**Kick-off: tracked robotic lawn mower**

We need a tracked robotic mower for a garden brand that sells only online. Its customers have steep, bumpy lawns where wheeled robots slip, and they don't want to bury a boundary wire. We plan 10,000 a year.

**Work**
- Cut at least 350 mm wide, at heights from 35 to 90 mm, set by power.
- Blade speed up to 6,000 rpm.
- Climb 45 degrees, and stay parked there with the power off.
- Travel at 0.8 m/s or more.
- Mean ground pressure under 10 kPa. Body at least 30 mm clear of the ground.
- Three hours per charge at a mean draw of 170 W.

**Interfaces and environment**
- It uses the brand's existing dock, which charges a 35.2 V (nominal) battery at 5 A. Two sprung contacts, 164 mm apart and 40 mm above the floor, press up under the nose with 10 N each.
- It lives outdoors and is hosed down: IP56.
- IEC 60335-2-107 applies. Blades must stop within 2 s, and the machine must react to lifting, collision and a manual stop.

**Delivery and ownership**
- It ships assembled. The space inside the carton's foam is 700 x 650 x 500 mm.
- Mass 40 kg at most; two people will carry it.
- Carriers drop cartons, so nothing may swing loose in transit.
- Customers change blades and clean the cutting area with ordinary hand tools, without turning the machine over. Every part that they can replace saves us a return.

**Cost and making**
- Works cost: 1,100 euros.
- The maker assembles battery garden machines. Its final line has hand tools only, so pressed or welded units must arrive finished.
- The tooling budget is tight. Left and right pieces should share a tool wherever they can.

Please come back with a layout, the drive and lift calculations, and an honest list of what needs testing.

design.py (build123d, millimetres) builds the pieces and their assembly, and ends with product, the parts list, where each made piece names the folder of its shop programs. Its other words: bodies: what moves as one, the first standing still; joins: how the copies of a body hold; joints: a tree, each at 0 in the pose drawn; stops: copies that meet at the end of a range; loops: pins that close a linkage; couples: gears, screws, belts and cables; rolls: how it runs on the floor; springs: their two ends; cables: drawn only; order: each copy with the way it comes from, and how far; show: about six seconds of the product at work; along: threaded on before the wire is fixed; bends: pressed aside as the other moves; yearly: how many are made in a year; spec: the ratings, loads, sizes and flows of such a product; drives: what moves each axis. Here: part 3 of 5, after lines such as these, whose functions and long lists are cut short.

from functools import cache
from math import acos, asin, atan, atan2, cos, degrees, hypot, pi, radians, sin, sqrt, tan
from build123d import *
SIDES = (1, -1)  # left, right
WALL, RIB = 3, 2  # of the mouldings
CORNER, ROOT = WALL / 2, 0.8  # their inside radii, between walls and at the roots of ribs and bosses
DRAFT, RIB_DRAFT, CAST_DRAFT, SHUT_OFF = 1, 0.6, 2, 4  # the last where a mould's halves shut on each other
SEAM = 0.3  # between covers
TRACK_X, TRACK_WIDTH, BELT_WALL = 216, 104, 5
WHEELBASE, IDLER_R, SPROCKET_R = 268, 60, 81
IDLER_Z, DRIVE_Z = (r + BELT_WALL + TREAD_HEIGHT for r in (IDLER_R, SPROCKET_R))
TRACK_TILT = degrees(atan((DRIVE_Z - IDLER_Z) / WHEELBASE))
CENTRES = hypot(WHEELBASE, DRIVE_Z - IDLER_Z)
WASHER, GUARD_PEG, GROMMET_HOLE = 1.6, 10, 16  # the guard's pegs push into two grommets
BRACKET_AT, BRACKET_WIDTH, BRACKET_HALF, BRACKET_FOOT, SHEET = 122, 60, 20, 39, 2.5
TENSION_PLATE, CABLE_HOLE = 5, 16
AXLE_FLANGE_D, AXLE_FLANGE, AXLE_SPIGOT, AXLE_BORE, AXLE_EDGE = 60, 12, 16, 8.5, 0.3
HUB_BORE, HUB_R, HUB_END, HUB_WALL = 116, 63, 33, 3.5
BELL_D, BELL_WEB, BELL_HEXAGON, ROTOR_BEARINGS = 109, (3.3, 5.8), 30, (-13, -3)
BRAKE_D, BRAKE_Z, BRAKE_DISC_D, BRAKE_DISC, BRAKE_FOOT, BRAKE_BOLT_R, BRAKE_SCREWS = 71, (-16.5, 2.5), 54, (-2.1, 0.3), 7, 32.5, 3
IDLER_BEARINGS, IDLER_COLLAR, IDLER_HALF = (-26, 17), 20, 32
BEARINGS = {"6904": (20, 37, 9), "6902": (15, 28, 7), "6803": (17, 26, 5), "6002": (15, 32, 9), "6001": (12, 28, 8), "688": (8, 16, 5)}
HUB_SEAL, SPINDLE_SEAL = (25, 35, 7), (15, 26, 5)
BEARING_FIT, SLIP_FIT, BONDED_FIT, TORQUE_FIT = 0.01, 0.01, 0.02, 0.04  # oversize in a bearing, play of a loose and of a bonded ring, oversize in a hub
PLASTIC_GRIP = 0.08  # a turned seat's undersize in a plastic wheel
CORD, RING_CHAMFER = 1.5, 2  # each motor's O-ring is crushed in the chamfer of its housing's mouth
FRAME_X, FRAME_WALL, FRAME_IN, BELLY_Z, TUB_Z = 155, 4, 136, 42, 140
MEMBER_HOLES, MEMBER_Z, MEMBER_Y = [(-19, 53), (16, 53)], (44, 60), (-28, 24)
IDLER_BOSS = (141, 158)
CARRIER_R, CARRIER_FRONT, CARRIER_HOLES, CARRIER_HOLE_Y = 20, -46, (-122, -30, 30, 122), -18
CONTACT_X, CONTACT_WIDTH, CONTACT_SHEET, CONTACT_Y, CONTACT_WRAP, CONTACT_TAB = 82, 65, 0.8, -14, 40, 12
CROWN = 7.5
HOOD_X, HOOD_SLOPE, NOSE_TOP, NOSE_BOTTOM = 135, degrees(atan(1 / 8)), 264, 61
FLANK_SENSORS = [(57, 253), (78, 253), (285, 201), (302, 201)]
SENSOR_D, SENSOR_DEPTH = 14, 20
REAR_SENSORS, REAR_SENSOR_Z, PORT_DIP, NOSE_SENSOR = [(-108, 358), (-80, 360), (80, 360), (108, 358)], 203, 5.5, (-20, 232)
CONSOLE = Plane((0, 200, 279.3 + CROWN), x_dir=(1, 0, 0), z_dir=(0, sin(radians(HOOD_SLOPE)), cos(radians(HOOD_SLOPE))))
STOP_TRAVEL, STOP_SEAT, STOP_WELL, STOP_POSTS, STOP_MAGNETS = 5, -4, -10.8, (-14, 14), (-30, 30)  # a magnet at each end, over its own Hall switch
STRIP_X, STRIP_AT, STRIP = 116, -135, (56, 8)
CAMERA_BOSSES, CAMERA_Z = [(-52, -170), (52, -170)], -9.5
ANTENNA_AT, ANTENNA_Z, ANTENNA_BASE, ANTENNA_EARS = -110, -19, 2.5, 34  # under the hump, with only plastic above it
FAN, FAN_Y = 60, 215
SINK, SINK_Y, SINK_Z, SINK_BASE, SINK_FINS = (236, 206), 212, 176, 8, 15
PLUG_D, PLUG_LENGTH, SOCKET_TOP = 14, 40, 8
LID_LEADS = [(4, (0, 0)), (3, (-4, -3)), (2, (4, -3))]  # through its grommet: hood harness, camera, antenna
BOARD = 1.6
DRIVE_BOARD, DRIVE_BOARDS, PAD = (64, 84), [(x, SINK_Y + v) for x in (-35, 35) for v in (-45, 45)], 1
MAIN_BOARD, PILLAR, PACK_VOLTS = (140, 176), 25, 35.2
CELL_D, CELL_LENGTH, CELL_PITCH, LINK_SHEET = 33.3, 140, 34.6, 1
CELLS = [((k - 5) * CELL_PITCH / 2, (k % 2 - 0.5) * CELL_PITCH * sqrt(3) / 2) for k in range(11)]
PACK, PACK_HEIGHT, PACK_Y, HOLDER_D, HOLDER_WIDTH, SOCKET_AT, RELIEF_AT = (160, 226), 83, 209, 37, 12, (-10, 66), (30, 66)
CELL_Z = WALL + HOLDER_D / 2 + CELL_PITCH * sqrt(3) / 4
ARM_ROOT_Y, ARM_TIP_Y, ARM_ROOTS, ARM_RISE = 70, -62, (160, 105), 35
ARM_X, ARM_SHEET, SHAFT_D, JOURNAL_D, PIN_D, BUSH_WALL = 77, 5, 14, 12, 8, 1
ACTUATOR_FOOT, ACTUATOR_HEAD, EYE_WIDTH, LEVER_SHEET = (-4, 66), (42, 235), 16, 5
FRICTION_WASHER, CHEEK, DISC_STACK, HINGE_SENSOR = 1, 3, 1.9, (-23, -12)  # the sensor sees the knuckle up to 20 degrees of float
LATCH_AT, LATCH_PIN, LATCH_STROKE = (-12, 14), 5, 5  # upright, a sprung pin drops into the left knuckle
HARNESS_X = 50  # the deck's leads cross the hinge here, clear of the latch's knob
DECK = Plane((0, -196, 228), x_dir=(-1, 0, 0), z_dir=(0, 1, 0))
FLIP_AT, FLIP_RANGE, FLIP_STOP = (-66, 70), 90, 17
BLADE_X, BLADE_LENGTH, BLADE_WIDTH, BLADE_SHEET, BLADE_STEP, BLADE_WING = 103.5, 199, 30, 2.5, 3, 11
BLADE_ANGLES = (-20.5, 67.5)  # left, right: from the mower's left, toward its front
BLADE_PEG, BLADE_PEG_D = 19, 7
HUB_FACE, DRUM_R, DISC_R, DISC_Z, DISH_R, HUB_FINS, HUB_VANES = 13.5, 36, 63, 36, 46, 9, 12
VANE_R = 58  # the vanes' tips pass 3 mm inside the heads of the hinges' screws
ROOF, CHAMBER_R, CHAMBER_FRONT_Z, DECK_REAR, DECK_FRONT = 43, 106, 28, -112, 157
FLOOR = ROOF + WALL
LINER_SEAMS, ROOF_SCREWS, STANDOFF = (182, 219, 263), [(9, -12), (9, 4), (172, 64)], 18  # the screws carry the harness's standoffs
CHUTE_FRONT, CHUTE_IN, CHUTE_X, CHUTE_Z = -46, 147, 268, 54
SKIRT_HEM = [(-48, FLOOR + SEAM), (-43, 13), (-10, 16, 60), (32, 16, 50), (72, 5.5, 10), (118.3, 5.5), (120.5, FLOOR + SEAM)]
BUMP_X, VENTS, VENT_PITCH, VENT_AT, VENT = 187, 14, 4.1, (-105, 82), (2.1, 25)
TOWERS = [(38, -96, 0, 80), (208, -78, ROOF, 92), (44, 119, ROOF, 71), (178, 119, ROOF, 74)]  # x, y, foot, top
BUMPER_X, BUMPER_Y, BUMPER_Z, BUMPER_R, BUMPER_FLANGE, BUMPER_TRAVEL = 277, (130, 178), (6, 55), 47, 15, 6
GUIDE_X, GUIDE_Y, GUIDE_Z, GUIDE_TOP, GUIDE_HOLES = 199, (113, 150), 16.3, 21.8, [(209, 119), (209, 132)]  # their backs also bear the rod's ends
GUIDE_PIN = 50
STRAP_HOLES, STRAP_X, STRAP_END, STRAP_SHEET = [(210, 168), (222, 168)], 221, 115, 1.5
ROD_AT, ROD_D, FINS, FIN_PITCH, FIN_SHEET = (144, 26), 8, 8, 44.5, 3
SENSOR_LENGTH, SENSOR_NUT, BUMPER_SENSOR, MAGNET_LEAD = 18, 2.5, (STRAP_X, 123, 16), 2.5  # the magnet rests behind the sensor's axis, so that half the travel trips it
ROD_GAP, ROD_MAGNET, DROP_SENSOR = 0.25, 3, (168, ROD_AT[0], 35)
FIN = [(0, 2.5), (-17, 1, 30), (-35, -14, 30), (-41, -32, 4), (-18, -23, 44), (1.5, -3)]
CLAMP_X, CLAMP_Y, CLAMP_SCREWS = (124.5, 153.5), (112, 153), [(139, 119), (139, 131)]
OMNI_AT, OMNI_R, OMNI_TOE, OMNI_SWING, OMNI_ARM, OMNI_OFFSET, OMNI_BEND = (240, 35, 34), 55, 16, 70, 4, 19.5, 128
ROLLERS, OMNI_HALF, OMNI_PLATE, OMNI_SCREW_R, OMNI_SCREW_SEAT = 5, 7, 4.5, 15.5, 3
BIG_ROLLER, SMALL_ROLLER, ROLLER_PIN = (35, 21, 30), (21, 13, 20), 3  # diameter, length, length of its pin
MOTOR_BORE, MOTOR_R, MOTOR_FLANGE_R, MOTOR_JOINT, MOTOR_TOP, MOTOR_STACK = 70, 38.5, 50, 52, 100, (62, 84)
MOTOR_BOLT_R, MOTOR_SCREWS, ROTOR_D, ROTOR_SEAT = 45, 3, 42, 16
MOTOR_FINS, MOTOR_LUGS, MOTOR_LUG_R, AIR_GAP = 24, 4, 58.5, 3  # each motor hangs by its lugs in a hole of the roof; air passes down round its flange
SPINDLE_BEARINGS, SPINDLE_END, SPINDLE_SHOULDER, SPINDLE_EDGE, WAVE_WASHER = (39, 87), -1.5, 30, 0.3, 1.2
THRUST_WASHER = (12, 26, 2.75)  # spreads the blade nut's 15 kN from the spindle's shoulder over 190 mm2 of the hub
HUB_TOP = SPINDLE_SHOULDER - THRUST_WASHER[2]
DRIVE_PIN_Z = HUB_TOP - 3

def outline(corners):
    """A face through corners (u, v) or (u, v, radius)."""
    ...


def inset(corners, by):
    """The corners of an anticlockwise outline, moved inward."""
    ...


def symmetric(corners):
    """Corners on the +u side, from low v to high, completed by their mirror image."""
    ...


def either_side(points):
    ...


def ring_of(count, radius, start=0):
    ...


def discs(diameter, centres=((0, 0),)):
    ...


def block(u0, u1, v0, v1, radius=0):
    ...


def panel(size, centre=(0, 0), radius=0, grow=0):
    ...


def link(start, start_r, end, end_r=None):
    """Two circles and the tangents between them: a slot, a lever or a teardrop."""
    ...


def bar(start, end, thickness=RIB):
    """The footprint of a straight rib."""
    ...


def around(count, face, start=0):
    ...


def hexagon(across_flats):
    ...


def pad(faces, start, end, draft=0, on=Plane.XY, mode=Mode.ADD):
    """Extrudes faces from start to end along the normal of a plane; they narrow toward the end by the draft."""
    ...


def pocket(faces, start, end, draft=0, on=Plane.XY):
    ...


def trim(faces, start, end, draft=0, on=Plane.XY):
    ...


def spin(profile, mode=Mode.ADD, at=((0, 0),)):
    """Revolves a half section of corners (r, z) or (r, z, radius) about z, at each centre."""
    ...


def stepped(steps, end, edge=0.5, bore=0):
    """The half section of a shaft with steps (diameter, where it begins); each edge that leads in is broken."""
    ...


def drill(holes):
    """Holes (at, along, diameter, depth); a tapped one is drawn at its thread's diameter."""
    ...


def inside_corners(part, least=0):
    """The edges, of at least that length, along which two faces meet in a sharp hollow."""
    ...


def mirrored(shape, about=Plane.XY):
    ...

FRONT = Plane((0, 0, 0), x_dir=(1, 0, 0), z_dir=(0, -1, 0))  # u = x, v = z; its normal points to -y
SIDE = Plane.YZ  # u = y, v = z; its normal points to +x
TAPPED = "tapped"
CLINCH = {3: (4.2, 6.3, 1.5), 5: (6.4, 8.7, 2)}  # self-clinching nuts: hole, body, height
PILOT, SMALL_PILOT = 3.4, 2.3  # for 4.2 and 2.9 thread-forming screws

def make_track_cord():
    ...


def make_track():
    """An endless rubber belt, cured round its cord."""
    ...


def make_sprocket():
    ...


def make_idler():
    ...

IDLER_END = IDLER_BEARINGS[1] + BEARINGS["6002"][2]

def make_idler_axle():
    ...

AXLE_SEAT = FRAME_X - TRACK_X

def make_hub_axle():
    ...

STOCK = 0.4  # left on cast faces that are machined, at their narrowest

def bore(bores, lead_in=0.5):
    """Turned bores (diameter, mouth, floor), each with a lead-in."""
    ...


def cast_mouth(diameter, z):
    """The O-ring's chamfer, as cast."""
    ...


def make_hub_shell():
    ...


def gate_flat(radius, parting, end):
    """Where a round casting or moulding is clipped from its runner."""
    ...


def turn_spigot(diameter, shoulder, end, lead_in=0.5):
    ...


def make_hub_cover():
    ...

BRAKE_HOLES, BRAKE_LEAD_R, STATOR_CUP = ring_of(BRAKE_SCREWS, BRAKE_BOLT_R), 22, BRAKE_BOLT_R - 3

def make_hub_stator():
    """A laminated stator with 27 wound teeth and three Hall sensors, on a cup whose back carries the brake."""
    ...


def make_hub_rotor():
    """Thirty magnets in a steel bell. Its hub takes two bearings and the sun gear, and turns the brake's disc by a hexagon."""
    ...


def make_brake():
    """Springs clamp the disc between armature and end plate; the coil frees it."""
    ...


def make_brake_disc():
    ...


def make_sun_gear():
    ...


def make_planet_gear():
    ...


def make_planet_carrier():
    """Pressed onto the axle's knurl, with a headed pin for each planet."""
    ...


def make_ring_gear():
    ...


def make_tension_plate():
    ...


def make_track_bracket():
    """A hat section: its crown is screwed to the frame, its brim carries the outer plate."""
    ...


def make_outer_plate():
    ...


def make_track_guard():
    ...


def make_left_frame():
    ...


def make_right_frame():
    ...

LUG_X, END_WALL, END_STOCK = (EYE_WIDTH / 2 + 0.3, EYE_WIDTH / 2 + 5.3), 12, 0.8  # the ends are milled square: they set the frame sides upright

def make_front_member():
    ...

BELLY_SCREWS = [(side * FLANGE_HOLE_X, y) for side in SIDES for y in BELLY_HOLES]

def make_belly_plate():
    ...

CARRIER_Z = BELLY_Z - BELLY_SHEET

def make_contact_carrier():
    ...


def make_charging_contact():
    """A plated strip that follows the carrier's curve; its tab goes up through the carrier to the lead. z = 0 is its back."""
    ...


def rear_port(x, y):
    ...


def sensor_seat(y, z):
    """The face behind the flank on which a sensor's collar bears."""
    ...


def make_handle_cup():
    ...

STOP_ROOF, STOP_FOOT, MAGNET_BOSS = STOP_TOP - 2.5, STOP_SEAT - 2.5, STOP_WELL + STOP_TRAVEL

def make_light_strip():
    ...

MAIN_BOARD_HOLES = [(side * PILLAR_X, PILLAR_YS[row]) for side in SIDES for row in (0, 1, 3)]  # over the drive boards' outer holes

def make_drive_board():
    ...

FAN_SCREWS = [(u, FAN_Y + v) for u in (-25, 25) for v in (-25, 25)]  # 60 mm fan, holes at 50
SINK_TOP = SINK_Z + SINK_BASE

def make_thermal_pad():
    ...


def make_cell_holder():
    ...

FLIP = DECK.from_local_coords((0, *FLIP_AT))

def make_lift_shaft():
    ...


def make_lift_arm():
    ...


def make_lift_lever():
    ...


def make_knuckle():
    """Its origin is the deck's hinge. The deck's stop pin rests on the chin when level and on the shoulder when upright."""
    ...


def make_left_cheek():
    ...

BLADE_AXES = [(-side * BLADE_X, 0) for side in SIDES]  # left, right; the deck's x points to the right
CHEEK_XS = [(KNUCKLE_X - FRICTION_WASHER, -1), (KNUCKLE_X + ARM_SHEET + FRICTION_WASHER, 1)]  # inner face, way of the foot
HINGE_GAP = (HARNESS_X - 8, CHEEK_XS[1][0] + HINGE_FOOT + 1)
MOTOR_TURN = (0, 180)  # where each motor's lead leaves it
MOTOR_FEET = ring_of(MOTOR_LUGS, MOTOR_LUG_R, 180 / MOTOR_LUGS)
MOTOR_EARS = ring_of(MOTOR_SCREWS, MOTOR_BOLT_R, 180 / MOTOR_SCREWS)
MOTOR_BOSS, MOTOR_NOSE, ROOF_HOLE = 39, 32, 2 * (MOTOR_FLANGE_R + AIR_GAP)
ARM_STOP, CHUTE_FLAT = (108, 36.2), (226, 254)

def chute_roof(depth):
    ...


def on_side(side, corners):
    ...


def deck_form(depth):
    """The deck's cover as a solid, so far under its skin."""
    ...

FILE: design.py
VENT_SLOTS = [panel(VENT, (VENT_AT[0] + k * VENT_PITCH, VENT_AT[1])) for k in range(VENTS)]
KNUCKLE_SLOT, HINGE_GAP_TOP = (HARNESS_X - 5, 90.5, -41), 84


def under_hem():
    """What is cut from the cover's skirt: its hem, the arches over the outlets and the gaps for the hinges."""
    arch_y, hem_z = SKIRT_HEM[0]
    with BuildPart() as arches:
        pad([on_side(side, [*chute_roof(WALL + SEAM)[:2], (320, CHUTE_Z + WALL + SEAM), (320, 0), (205, 0), (205, hem_z)]) for side in SIDES], 40, 140, on=FRONT)
        trim(outline([(-140, 0), (arch_y, 0), (arch_y, hem_z), (arch_y - 20 * tan(radians(SHUT_OFF)), hem_z + 20), (-140, hem_z + 20)]), -320, 320, on=SIDE)  # their front edges lean
    with BuildPart() as part:
        pad(outline([(-140, -40), (190, -40), (190, FLOOR + SEAM), *reversed(SKIRT_HEM), (-140, FLOOR + SEAM)]), -320, 320, on=SIDE)
        add(arches.part)
        for side in SIDES:
            pad(on_side(side, [(HINGE_GAP[0], 40), (HINGE_GAP[1], 40), (HINGE_GAP[1] - 3, HINGE_GAP_TOP, 4), (HINGE_GAP[0] + 3, HINGE_GAP_TOP, 4)]), 100, 140, on=FRONT)
    return part.part


def make_deck_cover():
    with BuildPart() as part:
        add(deck_form(0))
        fillet(inside_corners(part), CORNER)
        with BuildPart(mode=Mode.SUBTRACT) as room:
            add(deck_form(WALL))
            for x, y, _, top in either_side(TOWERS):
                pocket(discs(9, [(x, y)]), 115, top, RIB_DRAFT)
        add(under_hem(), mode=Mode.SUBTRACT)
        for side in SIDES:
            pocket(on_side(side, [(KNUCKLE_SLOT[0], -120), (KNUCKLE_SLOT[1], -120), (KNUCKLE_SLOT[1], KNUCKLE_SLOT[2], 4), (KNUCKLE_SLOT[0], KNUCKLE_SLOT[2], 4)]), 115, 70, DRAFT)
        fillet([edge for edge in inside_corners(part, 4) if room.part.distance_to(edge @ 0.5) < 0.01], CORNER)
        for side in SIDES:
            pocket(VENT_SLOTS, side * 262, side * 280, on=SIDE)
        for x, y, _, top in either_side(TOWERS):
            pocket(discs(PILOT, [(x, y)]), top, top + 11.5)
    return part.part


BUMPER_BOSS = GUIDE_Y[0] + GUIDE_PIN
BUMPER_INSIDE = symmetric([(BUMPER_X - BUMPER_FLANGE + 0.5, BUMPER_Y[0] - 10), (BUMPER_X - BUMPER_FLANGE, BUMPER_Y[1] - BUMPER_FLANGE, BUMPER_R - BUMPER_FLANGE)])
BUMPER_DRILLING = [((x, y, BUMPER_Z[0] - 0.1), (0, 0, 1), 3.4, 4.1, "countersunk", 6.9) for x, y in either_side(STRAP_HOLES)]


def bumper_form(depth):
    (rear, front), (low, high), lean = BUMPER_Y, BUMPER_Z, (BUMPER_Y[1] - BUMPER_Y[0]) * tan(radians(RIB_DRAFT))
    with BuildPart() as part:
        pad(outline(inset(symmetric([(BUMPER_X + 0.6, rear - 10), (BUMPER_X, front, BUMPER_R)]), depth)), 0, 60)
        trim(outline([(rear, low + depth - lean), (front, low + depth), (front, high - depth), (rear, high - depth + lean)]), -300, 300, on=SIDE)
        for pick, radius in ((lambda z: z > 40, 12), (lambda z: z < 20, 4.5)):
            fillet([edge for edge in part.edges() if pick(edge.bounding_box().min.Z) and edge.bounding_box().size.Z < 2 and edge.bounding_box().max.Y > rear + 0.01 and abs(edge.center().Z - (high - depth if radius > 5 else low + depth)) < 1], radius - depth)
    return part.part


def bumper_moulding():
    (rear, front), low = BUMPER_Y, BUMPER_Z[0]
    with BuildPart() as part:
        add(bumper_form(0))
        with BuildPart(mode=Mode.SUBTRACT):
            add(bumper_form(WALL))
            pocket([*discs(11, either_side([(GUIDE_X, GUIDE_Z)])), *(bar((side * GUIDE_X, GUIDE_Z), (side * GUIDE_X, low), 2.2) for side in SIDES)], -front, -BUMPER_BOSS, RIB_DRAFT, FRONT)
            pocket([bar((x, 0), (x, 60), 2) for x in (-135, -45, 45, 135)], -front, -BUMPER_BOSS - 3, RIB_DRAFT, FRONT)
        pocket(outline(BUMPER_INSIDE), 0, 60)
        pocket(discs(6, either_side([(GUIDE_X, GUIDE_Z)])), -BUMPER_BOSS, -BUMPER_BOSS - 11, on=FRONT)
    return part.part


def make_bumper():
    with BuildPart() as part:
        add(bumper_moulding())
        for (x, y, _), *_ in BUMPER_DRILLING:
            spin([(0, BUMPER_Z[0] - 0.5), (3.45, BUMPER_Z[0] - 0.5), (3.45, BUMPER_Z[0] - 0.1), (1.7, BUMPER_Z[0] + 1.65), (1.7, BUMPER_Z[0] + 4), (0, BUMPER_Z[0] + 4)], Mode.SUBTRACT, [(x, y)])
    return part.part


def make_right_strap():
    """Carries the magnet that tells of a collision."""
    (inner, y), (outer, _) = STRAP_HOLES
    with BuildPart() as part:
        pad(outline([(STRAP_X - 6, STRAP_END, 2), (STRAP_X + 6, STRAP_END, 2), (STRAP_X + 6, y + 5, 2), (inner - 5, y + 5, 2), (inner - 5, y - 5, 2), (STRAP_X - 6, y - 5, 1)]), 0, STRAP_SHEET)
        pocket(discs(CLINCH[3][0], STRAP_HOLES), 0, STRAP_SHEET)
    return part.part


def make_left_strap():
    return mirrored(make_right_strap(), Plane.YZ)


GUIDE_LENGTH, GUIDE_FLANGE, GUIDE_BORE = GUIDE_Y[1] - GUIDE_Y[0], 4, 6.6  # loose enough for one end of the bumper to go in alone
GUIDE_SECTION = [(-5.5, -5.5, 4), (5.5, -5.5, 2), (5.5, 5.5 - GUIDE_FLANGE, 0.5), (15, 5.5 - GUIDE_FLANGE, 0.5), (15, 5.5, 0.5), (-5.5, 5.5, 0.5)]
GUIDE_DRILLING = [((x - GUIDE_X, y - GUIDE_Y[0] - GUIDE_LENGTH / 2, 5.5), (0, 0, -1), 4.5, GUIDE_FLANGE) for x, y in GUIDE_HOLES]


def make_right_guide():
    with BuildPart() as part:
        pad(outline(GUIDE_SECTION), -GUIDE_LENGTH / 2, GUIDE_LENGTH / 2, on=FRONT)
        pocket(discs(GUIDE_BORE), -GUIDE_LENGTH / 2, GUIDE_LENGTH / 2, on=FRONT)
        drill(GUIDE_DRILLING)
    return part.part


def make_left_guide():
    return mirrored(make_right_guide(), Plane.YZ)


TOE = radians(OMNI_TOE)
OMNI_SEAT = (OMNI_AT[0] + OMNI_OFFSET * cos(TOE), OMNI_AT[1] + OMNI_OFFSET * sin(TOE))  # the axle meets the arm here
OMNI_LEG = (OMNI_BEND - OMNI_SEAT[1]) / cos(TOE)
OMNI_ROOT_X = OMNI_SEAT[0] - OMNI_LEG * sin(TOE)
ROD_HALF = round(OMNI_ROOT_X + OMNI_ARM + 1)
TAIL, TAIL_R = 14, 7
TAIL_ANGLE = asin((ROOF - ROD_AT[1] - TAIL_R) / TAIL) - radians(OMNI_SWING)  # it meets the roof when the wheel hangs lowest


MAGNET_HOLE = [((ROD_D / 2, 0, DROP_SENSOR[0]), (-1, 0, 0), ROD_MAGNET + 0.1, ROD_D)]


def make_fin_rod():
    """One half; z runs outward from the middle of the deck."""
    with BuildPart() as part:
        pad(discs(ROD_D), ROD_GAP, ROD_HALF)
        drill(MAGNET_HOLE)
    return part.part


def make_guard_fin():
    with BuildPart() as part:
        pad(outline(FIN), 0, FIN_SHEET)
        pocket(discs(ROD_D + 0.1), 0, FIN_SHEET)
    return part.part


ARM_HALF, ARM_APEX, ARM_LEAD, AXLE_RISE = ARM_STOP[1] - ROD_AT[1], ROD_AT[0] - OMNI_BEND, 2 * OMNI_ARM * tan(TOE / 2), OMNI_AT[2] - ROD_AT[1]
ARM_LEG = [(ARM_LEAD, -ARM_HALF), (40, -ARM_HALF, 60), (OMNI_LEG + 11, AXLE_RISE - 11, 10), (OMNI_LEG + 11, AXLE_RISE + 11, 10), (OMNI_LEG - 12, AXLE_RISE + 11, 20), (34, ARM_HALF, 40), (ARM_LEAD, ARM_HALF)]


def arm_tail():
    return link((-TAIL * cos(TAIL_ANGLE), TAIL * sin(TAIL_ANGLE)), TAIL_R, (0, 0), ARM_HALF)


def make_left_wheel_arm():
    """x runs rearward from the rod, z outward; one bend gives the wheel its toe-in."""
    start = ARM_APEX - ARM_LEAD
    leg = Plane((ARM_APEX, 0, 0), x_dir=(cos(TOE), 0, sin(TOE)), z_dir=(-sin(TOE), 0, cos(TOE)))
    with BuildPart() as part:
        pad([arm_tail(), block(0, start, -ARM_HALF, ARM_HALF)], 0, OMNI_ARM)
        revolve(SIDE.offset(start).location * block(-ARM_HALF, ARM_HALF, 0, OMNI_ARM), Axis((start, 0, 2 * OMNI_ARM), (0, -1, 0)), OMNI_TOE)
        pad(outline(ARM_LEG), 0, OMNI_ARM, on=leg)
        pocket(discs(ROD_D + 0.1), 0, OMNI_ARM)
        pocket(discs(8.2, [(OMNI_LEG, AXLE_RISE)]), 0, OMNI_ARM, on=leg)
    return part.part


def make_right_wheel_arm():
    return mirrored(make_left_wheel_arm())


CLAMP_HALF = (CLAMP_X[1] - CLAMP_X[0]) / 2
CLAMP_MID = sum(CLAMP_X) / 2


def make_rod_clamp():
    """The lower half of the rod's bearing. Its origin is on the rod."""
    rear, front = (y - ROD_AT[0] for y in CLAMP_Y)
    with BuildPart() as part:
        pad(block(-CLAMP_HALF, CLAMP_HALF, rear, front, 2), 0, -WALL)
        pad(discs(ROD_D + 5.5), -CLAMP_HALF, CLAMP_HALF, on=SIDE)
        trim(block(-CLAMP_HALF, CLAMP_HALF, rear, front, 2), 0, -10, DRAFT)
        pocket(discs(ROD_D + 0.3), -30, 30, on=SIDE)
        pocket(discs(4.5, [(0, y - ROD_AT[0]) for _, y in CLAMP_SCREWS]), 0, -WALL)
    return part.part


def roller_places(size, start):
    """On the wheel's rim, z along the roller's pin."""
    return [Rot(Z=start + 360 * k / ROLLERS) * Pos(OMNI_R - size[0] / 2) * Rot(X=-90) for k in range(ROLLERS)]


ROLLER_SETS = ((BIG_ROLLER, 0), (SMALL_ROLLER, 180 / ROLLERS))
OMNI_SCREWS = ring_of(ROLLERS, OMNI_SCREW_R, 180 / ROLLERS)
OMNI_BORE = (BEARINGS["688"][1] - PLASTIC_GRIP, OMNI_HALF, OMNI_HALF - BEARINGS["688"][2])


def omni_hub_moulding(outer):
    _, seat, width = BEARINGS["688"]
    with BuildPart() as part:
        pad(discs(2 * OMNI_R - 9), 0, OMNI_PLATE)
        for (diameter, length, pin), start in ROLLER_SETS:
            pocket(around(ROLLERS, block(OMNI_R - diameter - 0.6, OMNI_R + 5, -length / 2 - 0.5, length / 2 + 0.5, 1), start), 0, OMNI_PLATE)
        pad(discs(seat + 6), OMNI_PLATE, OMNI_HALF)
        if outer:
            pad(discs(6, OMNI_SCREWS), OMNI_PLATE, OMNI_HALF)
        else:
            pocket(discs(6, OMNI_SCREWS), OMNI_PLATE, OMNI_SCREW_SEAT)
        for size, start in ROLLER_SETS:
            with Locations(roller_places(size, start)):
                Cylinder(ROLLER_PIN / 2 + 0.12, size[2] + 0.8, mode=Mode.SUBTRACT)
        spin([(0, 0), (seat / 2 - 1.2, 0), (seat / 2 - 1.1, OMNI_HALF - width + STOCK), (seat / 2 - STOCK - 0.1, OMNI_HALF - width + STOCK), (seat / 2 - STOCK, OMNI_HALF), (0, OMNI_HALF)], Mode.SUBTRACT)
        pocket(discs(SMALL_PILOT if outer else 3.2, OMNI_SCREWS), 0, OMNI_HALF)
    return part.part


def omni_hub(outer):
    with BuildPart() as part:
        add(omni_hub_moulding(outer))
        bore([OMNI_BORE])
    return part.part


def make_inner_wheel_hub():
    return omni_hub(outer=False)


def make_outer_wheel_hub():
    return omni_hub(outer=True)

def roller(diameter, length, ribs):
    """A ribbed barrel whose outline continues the wheel's circle."""
    radius = lambda z: diameter / 2 - OMNI_R + sqrt(OMNI_R**2 - z**2)
    pitch, groove, profile = length / ribs, 0.5, []
    for k in range(ribs):
        start, end = (k * pitch - length / 2 + groove, (k + 1) * pitch - length / 2 - groove)
        profile += [(radius(start - groove) - 0.9, start - groove), (radius(start), start), (radius(end), end)]
    with BuildPart() as part:
        spin([(ROLLER_PIN / 2, -length / 2), *profile, (radius(length / 2) - 0.9, length / 2), (ROLLER_PIN / 2, length / 2)])
    return part.part


def make_big_roller():
    return roller(*BIG_ROLLER[:2], 6)


def make_small_roller():
    return roller(*SMALL_ROLLER[:2], 5)


# ---------------------------------------------------------------- blades and their motors
BLADE_Z = HUB_FACE - BLADE_SHEET
BLADE_STATIONS = [(40, 0, 0), (56, BLADE_STEP, BLADE_WING), (BLADE_LENGTH / 2 + 3, BLADE_STEP, BLADE_WING)]  # along it, step down, rise of the wing
BLADE_TRIM = 3  # cut off all round after pressing
BLADE_EDGE = (58, 25, 0.4)  # where the bevel begins, its angle, its land


def blade_section(along, step, wing):
    """Across the blade: flat from the cutting edge, then curving up into the wing."""
    half, t, low, knee = BLADE_WIDTH / 2 + BLADE_TRIM, BLADE_SHEET, BLADE_Z - step, 3
    slope = atan2(wing, half - 3)
    tip, bend = Vector(-half, low + wing), Vector(-3, low)
    with BuildSketch() as sketch:
        with BuildLine():
            Polyline((knee, low), (half, low), (half, low + t), (knee, low + t))
            back = Bezier((knee, low + t), bend + Vector(t * tan(slope / 2), t), tip + Vector(t * sin(slope), t * cos(slope)))
            Line(back @ 1, tip)
            Bezier(tip, bend, (knee, low))
        make_face()
    return SIDE.offset(along).location * sketch.face()


def blade_pressing():
    with BuildPart() as part:
        loft([blade_section(*station) for station in BLADE_STATIONS], ruled=True)
        add(Rot(Z=180) * part.part)
        pad(panel((2 * BLADE_STATIONS[0][0], BLADE_WIDTH + 2 * BLADE_TRIM)), BLADE_Z, HUB_FACE)
    return part.part


@cache
def make_right_blade():
    """It turns anticlockwise, seen from above."""
    (start, angle, land), half, low = BLADE_EDGE, BLADE_WIDTH / 2, BLADE_Z - BLADE_STEP
    bevel = outline([(half + 1, low + land - tan(radians(angle))), (half + 1, low + 6), (half - (6 - land) / tan(radians(angle)), low + 6)])
    with BuildPart() as part:
        add(blade_pressing())
        trim(panel((BLADE_LENGTH, BLADE_WIDTH)), 0, ROOF)
        pocket(discs(10.3) + discs(BLADE_PEG_D + 0.2, ring_of(2, BLADE_PEG)), BLADE_Z, HUB_FACE)
        for turn in (0, 180):
            pocket(bevel, start, BLADE_LENGTH, on=SIDE.rotated((0, 0, turn)))
    return part.part


def make_left_blade():
    return mirrored(make_right_blade(), Plane.XZ)


HUB_BORE_HOLE = [((0, 0, HUB_TOP), (0, 0, -1), 12, HUB_TOP - HUB_FACE, "reamed")]


def blade_hub_casting():
    dish, t = DISC_Z + 3, 2.6
    with BuildPart() as part:
        spin([(5.5, HUB_FACE), (DRUM_R, HUB_FACE, 1), (DRUM_R + 1.2, dish, 3), (DISH_R - 1, dish), (DISH_R, DISC_Z), (DISC_R, DISC_Z), (DISC_R, DISC_Z + t), (DISH_R + 2.6, DISC_Z + t), (DISH_R + 1.2, dish + t),
              (DRUM_R + 1.3 - t, dish + t, 4), (DRUM_R - t, HUB_FACE + 3, 1.5), (11, HUB_FACE + 3, 1.5), (10.4, HUB_TOP), (5.8, HUB_TOP)])
        for k in range(HUB_FINS):  # fins that fling clippings off the drum
            with BuildPart():
                pad(Rot(Z=360 * k / HUB_FINS) * bar((DRUM_R, 0), (DISH_R, 0), 2.2), dish + 0.5, dish - 9, 2.5)
                spin([(DRUM_R - 1, dish - 9), (DRUM_R + 2, dish - 9), (DISH_R - 1.5, DISC_Z), (DISH_R + 1, DISC_Z + 0.2), (DISH_R + 1, dish + 1), (DRUM_R - 1, dish + 1)], Mode.INTERSECT)
        pad(around(HUB_VANES, bar((DISH_R + 1, 0), (VANE_R, 0), 2.4), 180 / HUB_VANES), DISC_Z + 1, dish + t - 0.1, 3)  # these draw air from the side vents down past the motor
        pad(around(6, bar((9.5, 0), (DRUM_R - 1, 0), 2.8)), HUB_FACE + 2, HUB_TOP - 6, 3)
        pad(discs(BLADE_PEG_D, ring_of(2, BLADE_PEG)), HUB_FACE, BLADE_Z, CAST_DRAFT)
        pocket(block(-2.2, 2.2, -13, 13), HUB_TOP, DRIVE_PIN_Z - 2.3, CAST_DRAFT)  # takes the spindle's cross pin
        gate_flat(DISC_R, DISC_Z, DISC_Z + t)
    return part.part


def make_blade_hub():
    with BuildPart() as part:
        add(blade_hub_casting())
        drill(HUB_BORE_HOLE)
    return part.part


SPINDLE_TOP = SPINDLE_BEARINGS[1] + BEARINGS["6001"][2]
SPINDLE = [(10, SPINDLE_END), (7.7, BLADE_Z + 1), (11.97, BLADE_Z + 4), (15 + BEARING_FIT, SPINDLE_SHOULDER), (19, SPINDLE_BEARINGS[0] + BEARINGS["6002"][2]),
           (ROTOR_SEAT + TORQUE_FIT, MOTOR_STACK[0]), (12 + BEARING_FIT, SPINDLE_BEARINGS[1])]
SPINDLE_HOLE = [((0, -6, DRIVE_PIN_Z), (0, 1, 0), 4, 12, "reamed")]


def make_spindle():
    with BuildPart() as part:
        spin(stepped(SPINDLE, SPINDLE_TOP, SPINDLE_EDGE))
        drill(SPINDLE_HOLE)
    return part.part


FLANGE_SPIGOT = (MOTOR_BORE - 0.04, MOTOR_JOINT, MOTOR_JOINT + 5)
FLANGE_BORES = [(BEARINGS["6002"][1] + BONDED_FIT, MOTOR_JOINT, SPINDLE_BEARINGS[0]), (SPINDLE_SEAL[1], SPINDLE_BEARINGS[0], MOTOR_NOSE)]
FLANGE_TAPS = [((x, y, MOTOR_JOINT), (0, 0, -1), 4, MOTOR_JOINT - FLOOR, TAPPED) for x, y in MOTOR_EARS]


def motor_flange_casting():
    seat_r, seal_r, spigot_r, shoulder = BEARINGS["6002"][1] / 2, SPINDLE_SEAL[1] / 2, MOTOR_BORE / 2, SPINDLE_BEARINGS[0]
    with BuildPart() as part:
        spin([(seal_r - 2 * STOCK, MOTOR_NOSE), (MOTOR_BOSS / 2 - 2, MOTOR_NOSE), (MOTOR_BOSS / 2 - 0.3, shoulder - 2), (MOTOR_BOSS / 2, FLOOR), (MOTOR_FLANGE_R, FLOOR), (MOTOR_FLANGE_R - 0.1, MOTOR_JOINT),
              (spigot_r + STOCK + 0.2, MOTOR_JOINT), (spigot_r + STOCK, FLANGE_SPIGOT[2]), (spigot_r - 2.6, FLANGE_SPIGOT[2]), (spigot_r - 3, FLOOR + 3.5, 1), (seat_r + 3.7, FLOOR + 3.5, 1), (seat_r + 3.4, MOTOR_JOINT),
              (seat_r - STOCK, MOTOR_JOINT), (seat_r - 2 * STOCK - 0.2, shoulder + STOCK), (seal_r - STOCK, shoulder + STOCK)])
        gate_flat(MOTOR_FLANGE_R, FLOOR, MOTOR_JOINT)
    return part.part


def make_motor_flange():
    with BuildPart() as part:
        add(motor_flange_casting())
        bore(FLANGE_BORES)
        turn_spigot(*FLANGE_SPIGOT)
        drill(FLANGE_TAPS)
    return part.part


CAN_BORES = [(MOTOR_BORE, MOTOR_JOINT, MOTOR_STACK[1]), (BEARINGS["6001"][1] + SLIP_FIT, SPINDLE_BEARINGS[1] - 1, SPINDLE_TOP + WAVE_WASHER)]
LEAD_Z, EAR = 91, 5
LEAD_HOLE = [((MOTOR_R + 1, 0, LEAD_Z), (-1, 0, 0), 9, 8)]


def motor_can_casting():
    inside, seat_r, (_, mouth, floor) = MOTOR_TOP - 3.5, BEARINGS["6001"][1] / 2, CAN_BORES[1]
    fins = [angle for k in range(MOTOR_FINS) if not 60 < abs(angle := 360 * (k + 0.5) / MOTOR_FINS - 180) < 90]  # the deck's hinge takes the room of the others
    with BuildPart() as part:
        pad([link((0, 0), 30, ear, 5) for ear in MOTOR_EARS] + [link((0, 0), 20, foot, 6) for foot in MOTOR_FEET], MOTOR_JOINT, MOTOR_JOINT + EAR, CAST_DRAFT)
        pocket(discs(MOTOR_BORE + 5), MOTOR_JOINT, MOTOR_JOINT + EAR)
        spin([*cast_mouth(MOTOR_BORE, MOTOR_JOINT), (MOTOR_R, MOTOR_JOINT), (MOTOR_R - 0.9, MOTOR_TOP, 4), (0, MOTOR_TOP), (0, inside), (seat_r - 3.2, inside), (seat_r - 3, floor - STOCK), (seat_r - 2 * STOCK, floor - STOCK),
              (seat_r - STOCK, mouth), (seat_r + 3.2, mouth), (seat_r + 3.8, inside, 1.5), (MOTOR_BORE / 2 - 1.5, inside, 1.5)])
        pad([Rot(Z=angle) * bar((MOTOR_R - 1.7, 0), (MOTOR_FLANGE_R, 0), 3) for angle in fins], MOTOR_JOINT, MOTOR_STACK[1], DRAFT)
        pocket(discs(4.6, MOTOR_EARS) + discs(5.6, MOTOR_FEET), MOTOR_JOINT, MOTOR_JOINT + EAR, DRAFT)
    return part.part


def make_motor_can():
    with BuildPart() as part:
        add(motor_can_casting())
        bore(CAN_BORES[:1], RING_CHAMFER)
        bore(CAN_BORES[1:])
        drill(LEAD_HOLE)
    return part.part


def make_blade_stator():
    """Twelve wound teeth, with slots between them."""
    (low, high), r, teeth = MOTOR_STACK, ROTOR_D / 2 + 0.5, 12
    with BuildPart() as part:
        spin([(r, low), (MOTOR_BORE / 2 - 0.03, low), (MOTOR_BORE / 2 - 0.03, high), (r, high)])
        pocket(around(teeth, bar((r - 1, 0), (r + 2, 0), 2), 180 / teeth), low, high)
        pad(around(teeth, block(r + 2, r + 10, -5, 5)), low - 4, high + 4)
    return part.part


# ---------------------------------------------------------------- bought parts
def turned(profile):
    with BuildPart() as part:
        spin(profile)
    return part.part


def ring(inside, outside, length):
    return turned([(inside / 2, 0), (outside / 2, 0), (outside / 2, length), (inside / 2, length)])


def bearing(number):
    """Inner and outer ring."""
    inside, outside, width = BEARINGS[number]
    race = inside + 0.32 * (outside - inside)
    return ring(inside, race, width), turned(stepped([(outside, 0)], width, 0.3, race + 0.6))


def screw(style, d, length):
    """Its origin is the middle of the face that bears on the work; the shank points to -z."""
    head, high, key = SCREW_HEADS[style][d]
    tip = [(0, -length), (0.4, -length), (d / 2, 0.8 * d - length)] if style == "tapping" else [(0, -length), (d / 2 - 0.1 * d, -length), (d / 2, 0.1 * d - length)]
    top = {
        "cap": [(d / 2, 0), (head / 2, 0), (head / 2, 0.9 * high), (0.45 * head, high)],
        "button": [(d / 2, 0), (head / 2, 0), (head / 2, 0.15 * high), (0.42 * head, 0.55 * high), (0.22 * head, high)],
        "tapping": [(d / 2, 0), (head / 2, 0), (head / 2, 0.55 * high), (0.33 * head, high)],
        "sunk": [(d / 2, -high), (head / 2, 0)],
    }[style]
    crown = top[-1][1]
    with BuildPart() as part:
        spin([*tip, *top, (0, crown)])
        pocket([panel((key, 0.25 * key)), panel((0.25 * key, key))] if style == "tapping" else hexagon(key), crown, crown - 0.55 * high)
    return part.part


SCREW_HEADS = {  # diameter, height, key
    "cap": {3: (5.5, 3, 2.5), 4: (7, 4, 3), 5: (8.5, 5, 4), 6: (10, 6, 5), 8: (13, 8, 6)},
    "button": {3: (5.7, 1.65, 2), 4: (7.6, 2.2, 2.5), 5: (9.5, 2.75, 3), 6: (10.5, 3.3, 4), 8: (14, 4.4, 5)},
    "sunk": {3: (6.72, 1.86, 2)},
    "tapping": {2.9: (5.5, 2.4, 3), 3.5: (6.6, 2.9, 3.8), 4.2: (8, 3.5, 4.4)},
}
LOCK_NUTS = {6: (10, 5.2, 7), 10: (16, 8.4, 11.4), 12: (18, 10.8, 14.4)}  # across flats, hexagon, height


def lock_nut(d):
    flats, body, high = LOCK_NUTS[d]
    with BuildPart() as part:
        pad(hexagon(flats), 0, body)
        spin([(0, body), (0.47 * flats, body), (0.4 * flats, high), (0, high)])
        pocket(discs(d), 0, high)
    return part.part


def make_sensor_nut():
    with BuildPart() as part:
        pad(hexagon(8), 0, SENSOR_NUT)
        pocket(discs(6), 0, SENSOR_NUT)
    return part.part


def clinch_nut(d):
    hole, body, high = CLINCH[d]
    return turned(stepped([(hole, -0.9), (body, 0)], high, 0, d))


def o_ring(inside):
    with BuildPart() as part:
        Torus((inside + CORD) / 2, CORD / 2)
    return part.part


CLIP = 0.9


def clevis_pin(grip):
    """Head under z = 0; the groove of its clip begins at the grip."""
    r = PIN_D / 2 - 0.02
    return turned([(0, -2.5), (6, -2.5), (6, 0), (r, 0), (r, grip), (3.5, grip), (3.5, grip + CLIP + 0.05), (r, grip + CLIP + 0.05), (r, grip + 2.5), (r - 0.5, grip + 3), (0, grip + 3)])


def make_e_clip():
    with BuildPart() as part:
        pad(discs(14), 0, CLIP)
        pocket([*discs(7), outline([(0, -2.9), (7, -3.4), (7, 3.4), (0, 2.9)])], 0, CLIP)
    return part.part


def make_circlip():
    with BuildPart() as part:
        pad(discs(24.2) + discs(5, [(11.5, -3.4), (11.5, 3.4)]), 0, 1.2)
        pocket([*discs(19), *discs(2, [(11.7, -3.4), (11.7, 3.4)]), block(0, 15, -1, 1)], 0, 1.2)
    return part.part


def flanged_bush(inside, length):
    r = inside / 2
    return turned([(r + 0.02, -BUSH_WALL), (r + 3.5, -BUSH_WALL), (r + 3.5, 0), (r + BUSH_WALL + 0.03, 0), (r + BUSH_WALL + 0.03, length), (r + 0.02, length)])


def shoulder_screw(shoulder, length):
    """To ISO 7379; its origin is under the head."""
    thread, reach, head, high, key = {6: (5, 9.5, 10, 4.5, 3), 8: (6, 11, 13, 5.5, 4)}[shoulder]
    with BuildPart() as part:
        spin(stepped([(thread, -length - reach), (shoulder - 0.02, -length), (head, 0)], high, 0.3))
        pocket(hexagon(key), high, high / 2)
    return part.part


def make_pillar():
    with BuildPart() as part:
        pad(hexagon(5.5), 0, PILLAR)
        pad(discs(3), 0, -6)
        pocket(discs(3), PILLAR, PILLAR - 9)
    return part.part


def make_lid_grommet():
    with BuildPart() as part:
        spin([(0, -4), (12.5, -4), (12.5, -2.5), (11, -2.5), (11, 0), (14, 0), (13, 1.5), (0, 1.5)])
        pocket([hole for d, at in LID_LEADS for hole in discs(d, [at])], -4, 1.5)
    return part.part


def gland(size, lead):
    """With its seal drawn down onto the lead."""
    flats, nut, high = {12: (15, 8.3, 20), 20: (24, 13, 28)}[size]
    with BuildPart() as part:
        pad(hexagon(flats), 0, 3.5)
        spin([(0, -SINK_BASE), (size / 2, -SINK_BASE), (size / 2, 0), (nut - 3, 3.5), (nut - 3, 5.5), (nut, 5.5), (nut, high - 6), (nut - 3, high), (0, high)])
        pocket(discs(size - 6), -SINK_BASE, 12)
        pocket(discs(lead), 12, high)
    return part.part


SOCKET_NOSE, PLUG_TAIL = (11, -SINK_BASE - 8), -SINK_BASE - 1 - PLUG_LENGTH


def make_port_socket():
    """Screwed in from inside the sealed room, so that its pigtails pass no hole."""
    with BuildPart() as part:
        spin(stepped([SOCKET_NOSE, (16, -SINK_BASE), (PLUG_D, 0)], SOCKET_TOP))
        pad(hexagon(17), 0, 3)
    return part.part


def make_port_plug():
    (nose, tip), r, mouth = SOCKET_NOSE, PLUG_D / 2, PLUG_TAIL + PLUG_LENGTH
    return turned([(0, PLUG_TAIL), (r - 2.5, PLUG_TAIL), (r, PLUG_TAIL + 12), (r, mouth), (nose / 2 + 0.5, mouth), (nose / 2, mouth - 0.5), (nose / 2, tip), (0, tip)])


ACTUATOR_SPAN = hypot(ACTUATOR_HEAD[0] - ACTUATOR_FOOT[0], ACTUATOR_HEAD[1] - ACTUATOR_FOOT[1])  # 175 out and 146 in
ACTUATOR_TUBE, ACTUATOR_ROD, ACTUATOR_BOX, ACTUATOR_MOTOR = 120, 16, (10, 36), 36


def make_actuator_case():
    """Gearbox below, the motor beside the screw's tube. Its origin is the lower pin, z along the stroke."""
    with BuildPart() as part:
        pad(link((0, 0), 8, (0, ACTUATOR_BOX[0])), -EYE_WIDTH / 2, EYE_WIDTH / 2, on=SIDE)
        pad(link((0, 0), 20, (ACTUATOR_MOTOR, 0)), *ACTUATOR_BOX)
        pad(discs(36, [(ACTUATOR_MOTOR, 0)]), ACTUATOR_BOX[1], 100)
        pad(discs(25), ACTUATOR_BOX[1], ACTUATOR_TUBE)
        pocket(discs(ACTUATOR_ROD + 0.2), ACTUATOR_BOX[1] + 10, ACTUATOR_TUBE)
        pocket(discs(PIN_D + 0.05), -EYE_WIDTH / 2, EYE_WIDTH / 2, on=SIDE)
    return part.part


def make_actuator_rod():
    with BuildPart() as part:
        pad(discs(ACTUATOR_ROD), ACTUATOR_TUBE - 40, ACTUATOR_SPAN + 8)
        pocket(discs(PIN_D + 0.05, [(0, ACTUATOR_SPAN)]), -EYE_WIDTH / 2, EYE_WIDTH / 2, on=SIDE)
    return part.part


def make_latch():
    """The body of an indexing plunger; its hexagon bears on z = 0."""
    with BuildPart() as part:
        spin(stepped([(8, -CHEEK), (9, 0)], 12, 0.3))
        pad(hexagon(10), 0, 4)
        pocket(discs(LATCH_PIN + 0.04), -CHEEK, 12)
        pocket(discs(7), 1, 4 + LATCH_STROKE)
    return part.part


def make_latch_pin():
    """With its collar and knob."""
    r, tip = LATCH_PIN / 2 - 0.02, -CHEEK - LATCH_STROKE
    return turned([(0, tip), (r - 0.5, tip), (r, tip + 0.5), (r, 1), (3.4, 1), (3.4, 4), (r, 4), (r, 12.3), (4.7, 12.3), (4.7, 6), (6, 6), (6, 13, 2), (9, 16, 1), (9, 21.5, 2), (0, 21.5)])


def make_sensor():
    """An ultrasonic ranging module: the transducer, with its driver and receiver potted behind it. Its collar bears on z = 0."""
    return turned([(0, -SENSOR_DEPTH), (SENSOR_D / 2 + 1, -SENSOR_DEPTH), (SENSOR_D / 2 + 1, 0), (SENSOR_D / 2, 0), (SENSOR_D / 2, 5.3), (0, 5.3)])


def make_antenna():
    with BuildPart() as part:
        spin([(0, 0), (38, 0), (38, ANTENNA_BASE), (29, ANTENNA_BASE), (29, 14, 3), (0, 14)])
        pocket(discs(3.2, ring_of(2, ANTENNA_EARS)), 0, ANTENNA_BASE)
    return part.part


def make_fan():
    with BuildPart() as part:
        pad(panel((FAN, FAN), radius=4), 0, 15)
        pocket(discs(FAN - 3) + discs(4.5, [(x, y - FAN_Y) for x, y in FAN_SCREWS]), 0, 15)
        pad(discs(26), 0, 14)
        pocket(discs(10.5, [(x, y - FAN_Y) for x, y in FAN_SCREWS]), 15, 4)
        pad(around(4, bar((12, 0), (FAN / 2 - 1, 0), 3)), 0, 2)
        pad(around(7, bar((11, -4), (26, 6), 1.2)), 3, 13)
    return part.part


def make_camera():
    """Two cameras and two lamps on one bar; it hangs on z = 0 and looks along -y."""
    with BuildPart() as part:
        pad(block(-62, 62, -24, 6, 2), 0, -2)
        pad(block(-66, 66, -27, -15, 2), -2, 4)
        pad(block(-63, 63, -27, -15, 2), 4, 8)
        pad(discs(12, [(x, -3) for x in (-30, 30)]) + discs(11, [(x, -3) for x in (-58, 58)]), 27, 33, on=FRONT)
        pad(block(-66, 66, -27, -15, 2), -2, -11)
        pocket(discs(3.2, [(x, 0) for x, _ in CAMERA_BOSSES]), 0, -2)
    return part.part


def slab(size, height, radius=1):
    with BuildPart() as part:
        pad(panel(size, radius=radius), 0, height)
    return part.part


def make_battery_plug():
    """A right-angle plug; z along its socket, the lead leaves toward -x."""
    with BuildPart() as part:
        spin([(8.1, 4), (13, 4), (13, 18), (10, 18), (10, 36, 5), (0, 36), (0, 14), (8.1, 14)])
        pad(discs(16, [(0, 27)]), 0, -30, on=SIDE)
    return part.part


# ---------------------------------------------------------------- places
def toward(point, way):
    """A place whose z points that way: a screw's head, a nut's top."""
    return Plane(point, z_dir=way).location


def across(side, x, y, z):
    """On an axle: z points outboard, x rearward."""
    return Plane((side * x, y, z), x_dir=(0, 1, 0), z_dir=(side, 0, 0)).location


def from_inside(side, x, y, z):
    return across(side, x, y, z) * FLIPPED


def leaning(x, y, z, angle):
    """A plate square to x, whose own x points forward and up at that angle."""
    return SIDE.location * Pos(y, z, x) * Rot(Z=180 - angle)


def plate_x(side, x, thickness):
    """The lower x of a plate whose inner face stands at x on that side."""
    return x if side > 0 else -x - thickness


FLIPPED, UP, DOWN, BACK, AHEAD = Rot(X=180), (0, 0, 1), (0, 0, -1), (0, 1, 0), (0, -1, 0)
TRACKS = [across(side, TRACK_X, 0, IDLER_Z) * Rot(Z=side * TRACK_TILT) for side in SIDES]
WHEELS = [track * Pos(CENTRES) for track in TRACKS]
AXLES = [across(side, TRACK_X, WHEELBASE, DRIVE_Z) for side in SIDES]
IN_DECK, ON_CONSOLE, ON_SIDE = DECK.location, CONSOLE.location, SIDE.location
MOTORS = [IN_DECK * Pos(x, y) * Rot(Z=turn) for (x, y), turn in zip(BLADE_AXES, MOTOR_TURN)]
SPINDLES = [IN_DECK * Pos(x, y) * Rot(Z=180 - angle) for (x, y), angle in zip(BLADE_AXES, BLADE_ANGLES)]
OMNIS = [IN_DECK * Plane((-side * OMNI_AT[0], *OMNI_AT[1:]), x_dir=(0, 0, 1), z_dir=(-side * cos(TOE), sin(TOE), 0)).location * Rot(Z=turn) for side, turn in zip(SIDES, (30, 0))]
ROLLER_PLACES = [[wheel * place for wheel in OMNIS for place in roller_places(size, start)] for size, start in ROLLER_SETS]
ACTUATOR = Plane((0, *ACTUATOR_FOOT), x_dir=(1, 0, 0), z_dir=(0, ACTUATOR_HEAD[0] - ACTUATOR_FOOT[0], ACTUATOR_HEAD[1] - ACTUATOR_FOOT[1])).location
ARM_PINS = [(side, ARM_TIP_Y, z + ARM_RISE) for side in SIDES for z in ARM_ROOTS]
ACTUATOR_PINS = [ACTUATOR_FOOT, ACTUATOR_HEAD]
ARM_GRIP, FORK_GRIP, HINGE_GRIP = 2 * ARM_SHEET + BUSH_WALL + 0.2, 2 * LUG_X[1] + 0.2, ARM_SHEET + 2 * (FRICTION_WASHER + CHEEK)
HINGE_IN, HINGE_SHOULDER = CHEEK_XS[0][0] - CHEEK, 12
STOP_PIN, HINGE_SENSOR_AT = (FLIP.Y, FLIP.Z + FLIP_STOP), [at + off for at, off in zip(FLIP_AT, HINGE_SENSOR)]
FINS_X = [(k - (FINS - 1) / 2) * FIN_PITCH for k in range(FINS)]
PACK_AT = Pos(0, PACK_Y, BELLY_Z)
SOCKET = PACK_AT * Pos(SOCKET_AT[0], PACK[1] / 2, SOCKET_AT[1]) * Rot(X=-90)
DRIVE_BOARD_Z = SINK_TOP + PAD
MAIN_BOARD_Z = DRIVE_BOARD_Z + BOARD + PILLAR
PILLARS = [(x, SINK_Y + v) for x, v in MAIN_BOARD_HOLES]
BUMPER_SPRING, STOP_SPRING = (9.4, 0.9, BUMPER_BOSS - GUIDE_Y[1]), (11, 0.7, STOP_ROOF - STOP_SEAT)  # outside, wire, fitted length
RODS = [IN_DECK * Plane((0, *ROD_AT), x_dir=(0, 1, 0), z_dir=(-side, 0, 0)).location for side in SIDES]
LATCH = IN_DECK * toward((CHEEK - CHEEK_XS[0][0], *(at + off for at, off in zip(FLIP_AT, LATCH_AT))), (1, 0, 0))
STRAP_Z = BUMPER_Z[0] + WALL
STRIP_TILT = degrees(atan(2 * CROWN * STRIP_X / HOOD_X**2))
STRIP_Z = -0.7 - CROWN * (STRIP_X / HOOD_X) ** 2 - WALL
STRIPS = [ON_CONSOLE * Pos(side * STRIP_X, STRIP_AT, STRIP_Z) * Rot(Y=side * STRIP_TILT) for side in SIDES]
SENSORS = [
    *(across(side, sensor_seat(y, z), y, z) for side in SIDES for y, z in FLANK_SENSORS),
    *(rear_port(x, y).offset(-2.5).location for x, y in REAR_SENSORS),
    toward((0, NOSE_SENSOR[0] + 2.5, NOSE_SENSOR[1]), AHEAD),
]
DRIVE_PLACES = [Pos(x, y, DRIVE_BOARD_Z) * Rot(Z=180 * (x < 0)) for x, y in DRIVE_BOARDS]
ON_MAIN_BOARD = Pos(0, SINK_Y, MAIN_BOARD_Z + BOARD)


def coil(outside, wire, length):
    return ring(outside - 2 * wire, outside, length)


def make_bumper_spring():
    return coil(*BUMPER_SPRING)


def make_stop_spring():
    return coil(*STOP_SPRING)


def make_friction_washer():
    return ring(8.2, 24, FRICTION_WASHER)


def make_cell_link():
    with BuildPart() as part:
        pad(link((0, 0), 7, (CELL_PITCH, 0)), 0, LINK_SHEET)
    return part.part


def link_place(k):
    """Joins cell k to the next, on alternate ends."""
    (y0, z0), (y1, z1) = CELLS[k], CELLS[k + 1]
    return PACK_AT * ON_SIDE * Pos(y0, CELL_Z + z0, plate_x(SIDES[k % 2], CELL_LENGTH / 2, LINK_SHEET)) * Rot(Z=degrees(atan2(z1 - z0, y1 - y0)))


if __name__ == "__main__":
    track, sprocket, idler, idler_axle, hub_axle = make_track(), make_sprocket(), make_idler(), make_idler_axle(), make_hub_axle()
    hub_shell, hub_cover, hub_stator, hub_rotor = make_hub_shell(), make_hub_cover(), make_hub_stator(), make_hub_rotor()
    brake, brake_disc, sun_gear, planet_gear, planet_carrier, ring_gear = make_brake(), make_brake_disc(), make_sun_gear(), make_planet_gear(), make_planet_carrier(), make_ring_gear()
    track_cord, fin_rod, port_socket, port_plug = make_track_cord(), make_fin_rod(), make_port_socket(), make_port_plug()
    tension_plate, track_bracket, outer_plate, track_guard = make_tension_plate(), make_track_bracket(), make_outer_plate(), make_track_guard()
    contact, handle_cup, light_strip, drive_board, thermal_pad = make_charging_contact(), make_handle_cup(), make_light_strip(), make_drive_board(), make_thermal_pad()
    cell_holder, cell_link, lift_shaft, lift_arm, lift_lever, knuckle = make_cell_holder(), make_cell_link(), make_lift_shaft(), make_lift_arm(), make_lift_lever(), make_knuckle()
    left_cheek, friction_washer, guard_fin, rod_clamp = make_left_cheek(), make_friction_washer(), make_guard_fin(), make_rod_clamp()
    inner_hub, outer_hub, big_roller, small_roller = make_inner_wheel_hub(), make_outer_wheel_hub(), make_big_roller(), make_small_roller()
    blade_hub, spindle, motor_flange, motor_can, blade_stator = make_blade_hub(), make_spindle(), make_motor_flange(), make_motor_can(), make_blade_stator()
    bumper_spring, stop_spring, sensor, pillar, e_clip = make_bumper_spring(), make_stop_spring(), make_sensor(), make_pillar(), make_e_clip()
    rings = {number: bearing(number) for number in BEARINGS}
    m3x6, m4x8, m5x10, m6x12, m6x40 = (screw("button", *size) for size in ((3, 6), (4, 8), (5, 10), (6, 12), (6, 40)))
    m3x12, m4x10, m5x12, m6x20, m6x30 = (screw("cap", *size) for size in ((3, 12), (4, 10), (5, 12), (6, 20), (6, 30)))
    sunk_m3x8 = screw("sunk", 3, 8)
    tapping_small, tapping_medium = screw("tapping", 2.9, 9.5), screw("tapping", 3.5, 9.5)
    tapping, tapping_long, tapping_longest = (screw("tapping", 4.2, length) for length in (13, 19, 25))
    nut_m6, nut_m10, nut_m12, clinch_m3, clinch_m5 = lock_nut(6), lock_nut(10), lock_nut(12), clinch_nut(3), clinch_nut(5)
    hub_ring, motor_ring, thrust_washer, idler_spacer = o_ring(HUB_BORE), o_ring(MOTOR_BORE), ring(*THRUST_WASHER), ring(15.2, 19, 2 * IDLER_BEARINGS[1])
    rod_magnet, standoff = turned(stepped([(ROD_MAGNET, 0)], ROD_D, 0.2)), turned([(2, 0), (4.5, 0), (4.5, STANDOFF), (0, STANDOFF), (0, 8), (2, 8)])
    axle_plug, lead_grommet = ring(6, AXLE_BORE + 0.5, 8), turned(stepped([(9.5, -4.8), (12, 0)], 1.5, 0, 6))
    washer_m4, washer_m12 = ring(4.3, 9, 0.8), ring(13, 24, 2.5)
    small_washer, end_washer = (ring(6.4, outside, WASHER) for outside in (11, 18))
    circlip = make_circlip()
    hub_seal, spindle_seal, disc_springs, wave_washer = ring(*HUB_SEAL), ring(*SPINDLE_SEAL), ring(6.2, 12.5, DISC_STACK), ring(22, 27.6, WAVE_WASHER)
    shaft_bush, arm_bush = flanged_bush(JOURNAL_D, 12), flanged_bush(PIN_D, ARM_SHEET)
    arm_pin, fork_pin, stop_pin = clevis_pin(ARM_GRIP), clevis_pin(FORK_GRIP), clevis_pin(HINGE_GRIP + 0.2)
    guide_pin, hinge_bolt, wheel_bolt = shoulder_screw(6, GUIDE_PIN), shoulder_screw(8, HINGE_SHOULDER), shoulder_screw(8, 30)
    long_spacer, short_spacer = ring(8.1, 10.8, OMNI_OFFSET - OMNI_HALF), ring(8.1, 10.8, 4)
    big_pin, small_pin = (turned(stepped([(ROLLER_PIN, -length / 2)], length / 2, 0.3)) for *_, length in (BIG_ROLLER, SMALL_ROLLER))
    drive_pin, cable_bush = turned(stepped([(4.05, -10)], 10, 0.3, 2.4)), turned(stepped([(CABLE_HOLE + 4, -1.5), (CABLE_HOLE, 0)], TENSION_PLATE, 0, 7))
    rotor, insert = ring(ROTOR_SEAT, ROTOR_D, MOTOR_STACK[1] - MOTOR_STACK[0]), turned(stepped([(6, -8)], 0, 0, 5))
    cell, magnet, deck_sensor = (turned(stepped([(d, 0)], length, 0.2)) for d, length in ((CELL_D, CELL_LENGTH), (6, 3), (6, SENSOR_LENGTH)))
    guard_grommet = turned(stepped([(GROMMET_HOLE + 3, -2), (GROMMET_HOLE, 0), (GROMMET_HOLE + 4, SHEET)], SHEET + 2, 0, GUARD_PEG))
    led_bar = slab((10, STRIP[0] - 4), 2)

    assembly = Compound(children=[
        ON_SIDE * make_left_frame(),  # Left frame side-1
        ON_SIDE * make_right_frame(),  # Right frame side-1
        make_front_member(),  # Front member-1
        *[across(side, FRAME_X, y, z) * m6x30 for side in SIDES for y, z in MEMBER_HOLES],  # Member screw
        make_belly_plate(),  # Belly plate-1

        *[toward((x, y, CARRIER_Z), DOWN) * m5x10 for x, y in BELLY_SCREWS],  # Belly screw
        make_contact_carrier(),  # Contact carrier-1
        *[toward((x, CARRIER_HOLE_Y, CARRIER_Z), DOWN) * m5x10 for x in CARRIER_HOLES],  # Carrier screw
        *[Pos(side * CONTACT_X, CONTACT_Y, CARRIER_Z) * contact for side in SIDES],  # Charging contact

        *[place * track for place in TRACKS],  # Track
        *[place * track_cord for place in TRACKS],  # Track cord
        *[place * idler for place in TRACKS],  # Idler
        *[place * idler_axle for place in TRACKS],  # Idler axle
        *[place * Pos(Z=z) * rings["6002"][0] for place in TRACKS for z in IDLER_BEARINGS],  # Idler bearing inner ring
        *[place * Pos(Z=z) * rings["6002"][1] for place in TRACKS for z in IDLER_BEARINGS],  # Idler bearing outer ring
        *[place * Pos(Z=-IDLER_BEARINGS[1]) * idler_spacer for place in TRACKS],  # Idler spacer
        *[place * Pos(Z=IDLER_END) * end_washer for place in TRACKS],  # Idler end washer
        *[place * Pos(Z=IDLER_END + WASHER) * m6x12 for place in TRACKS],  # Idler end screw
        *[from_inside(side, IDLER_BOSS[0], 0, IDLER_Z) * washer_m12 for side in SIDES],  # Idler washer
        *[from_inside(side, IDLER_BOSS[0] - 2.5, 0, IDLER_Z) * nut_m12 for side in SIDES],  # Idler nut
        *[place * hub_axle for place in AXLES],  # Hub axle
        *[place * Pos(Z=AXLE_SEAT + AXLE_FLANGE + 1) * axle_plug for place in AXLES],  # Axle lead seal
        *[place * hub_stator for place in AXLES],  # Hub motor stator
        *[place * brake for place in AXLES],  # Track brake
        *[place * brake_disc for place in AXLES],  # Brake disc
        *[place * Pos(u, v, BRAKE_Z[0] + BRAKE_FOOT) * m3x12 for place in AXLES for u, v in BRAKE_HOLES],  # Brake screw
        *[place * hub_rotor for place in AXLES],  # Hub motor rotor
        *[place * Pos(Z=z) * rings["6803"][0] for place in AXLES for z in ROTOR_BEARINGS],  # Rotor bearing inner ring
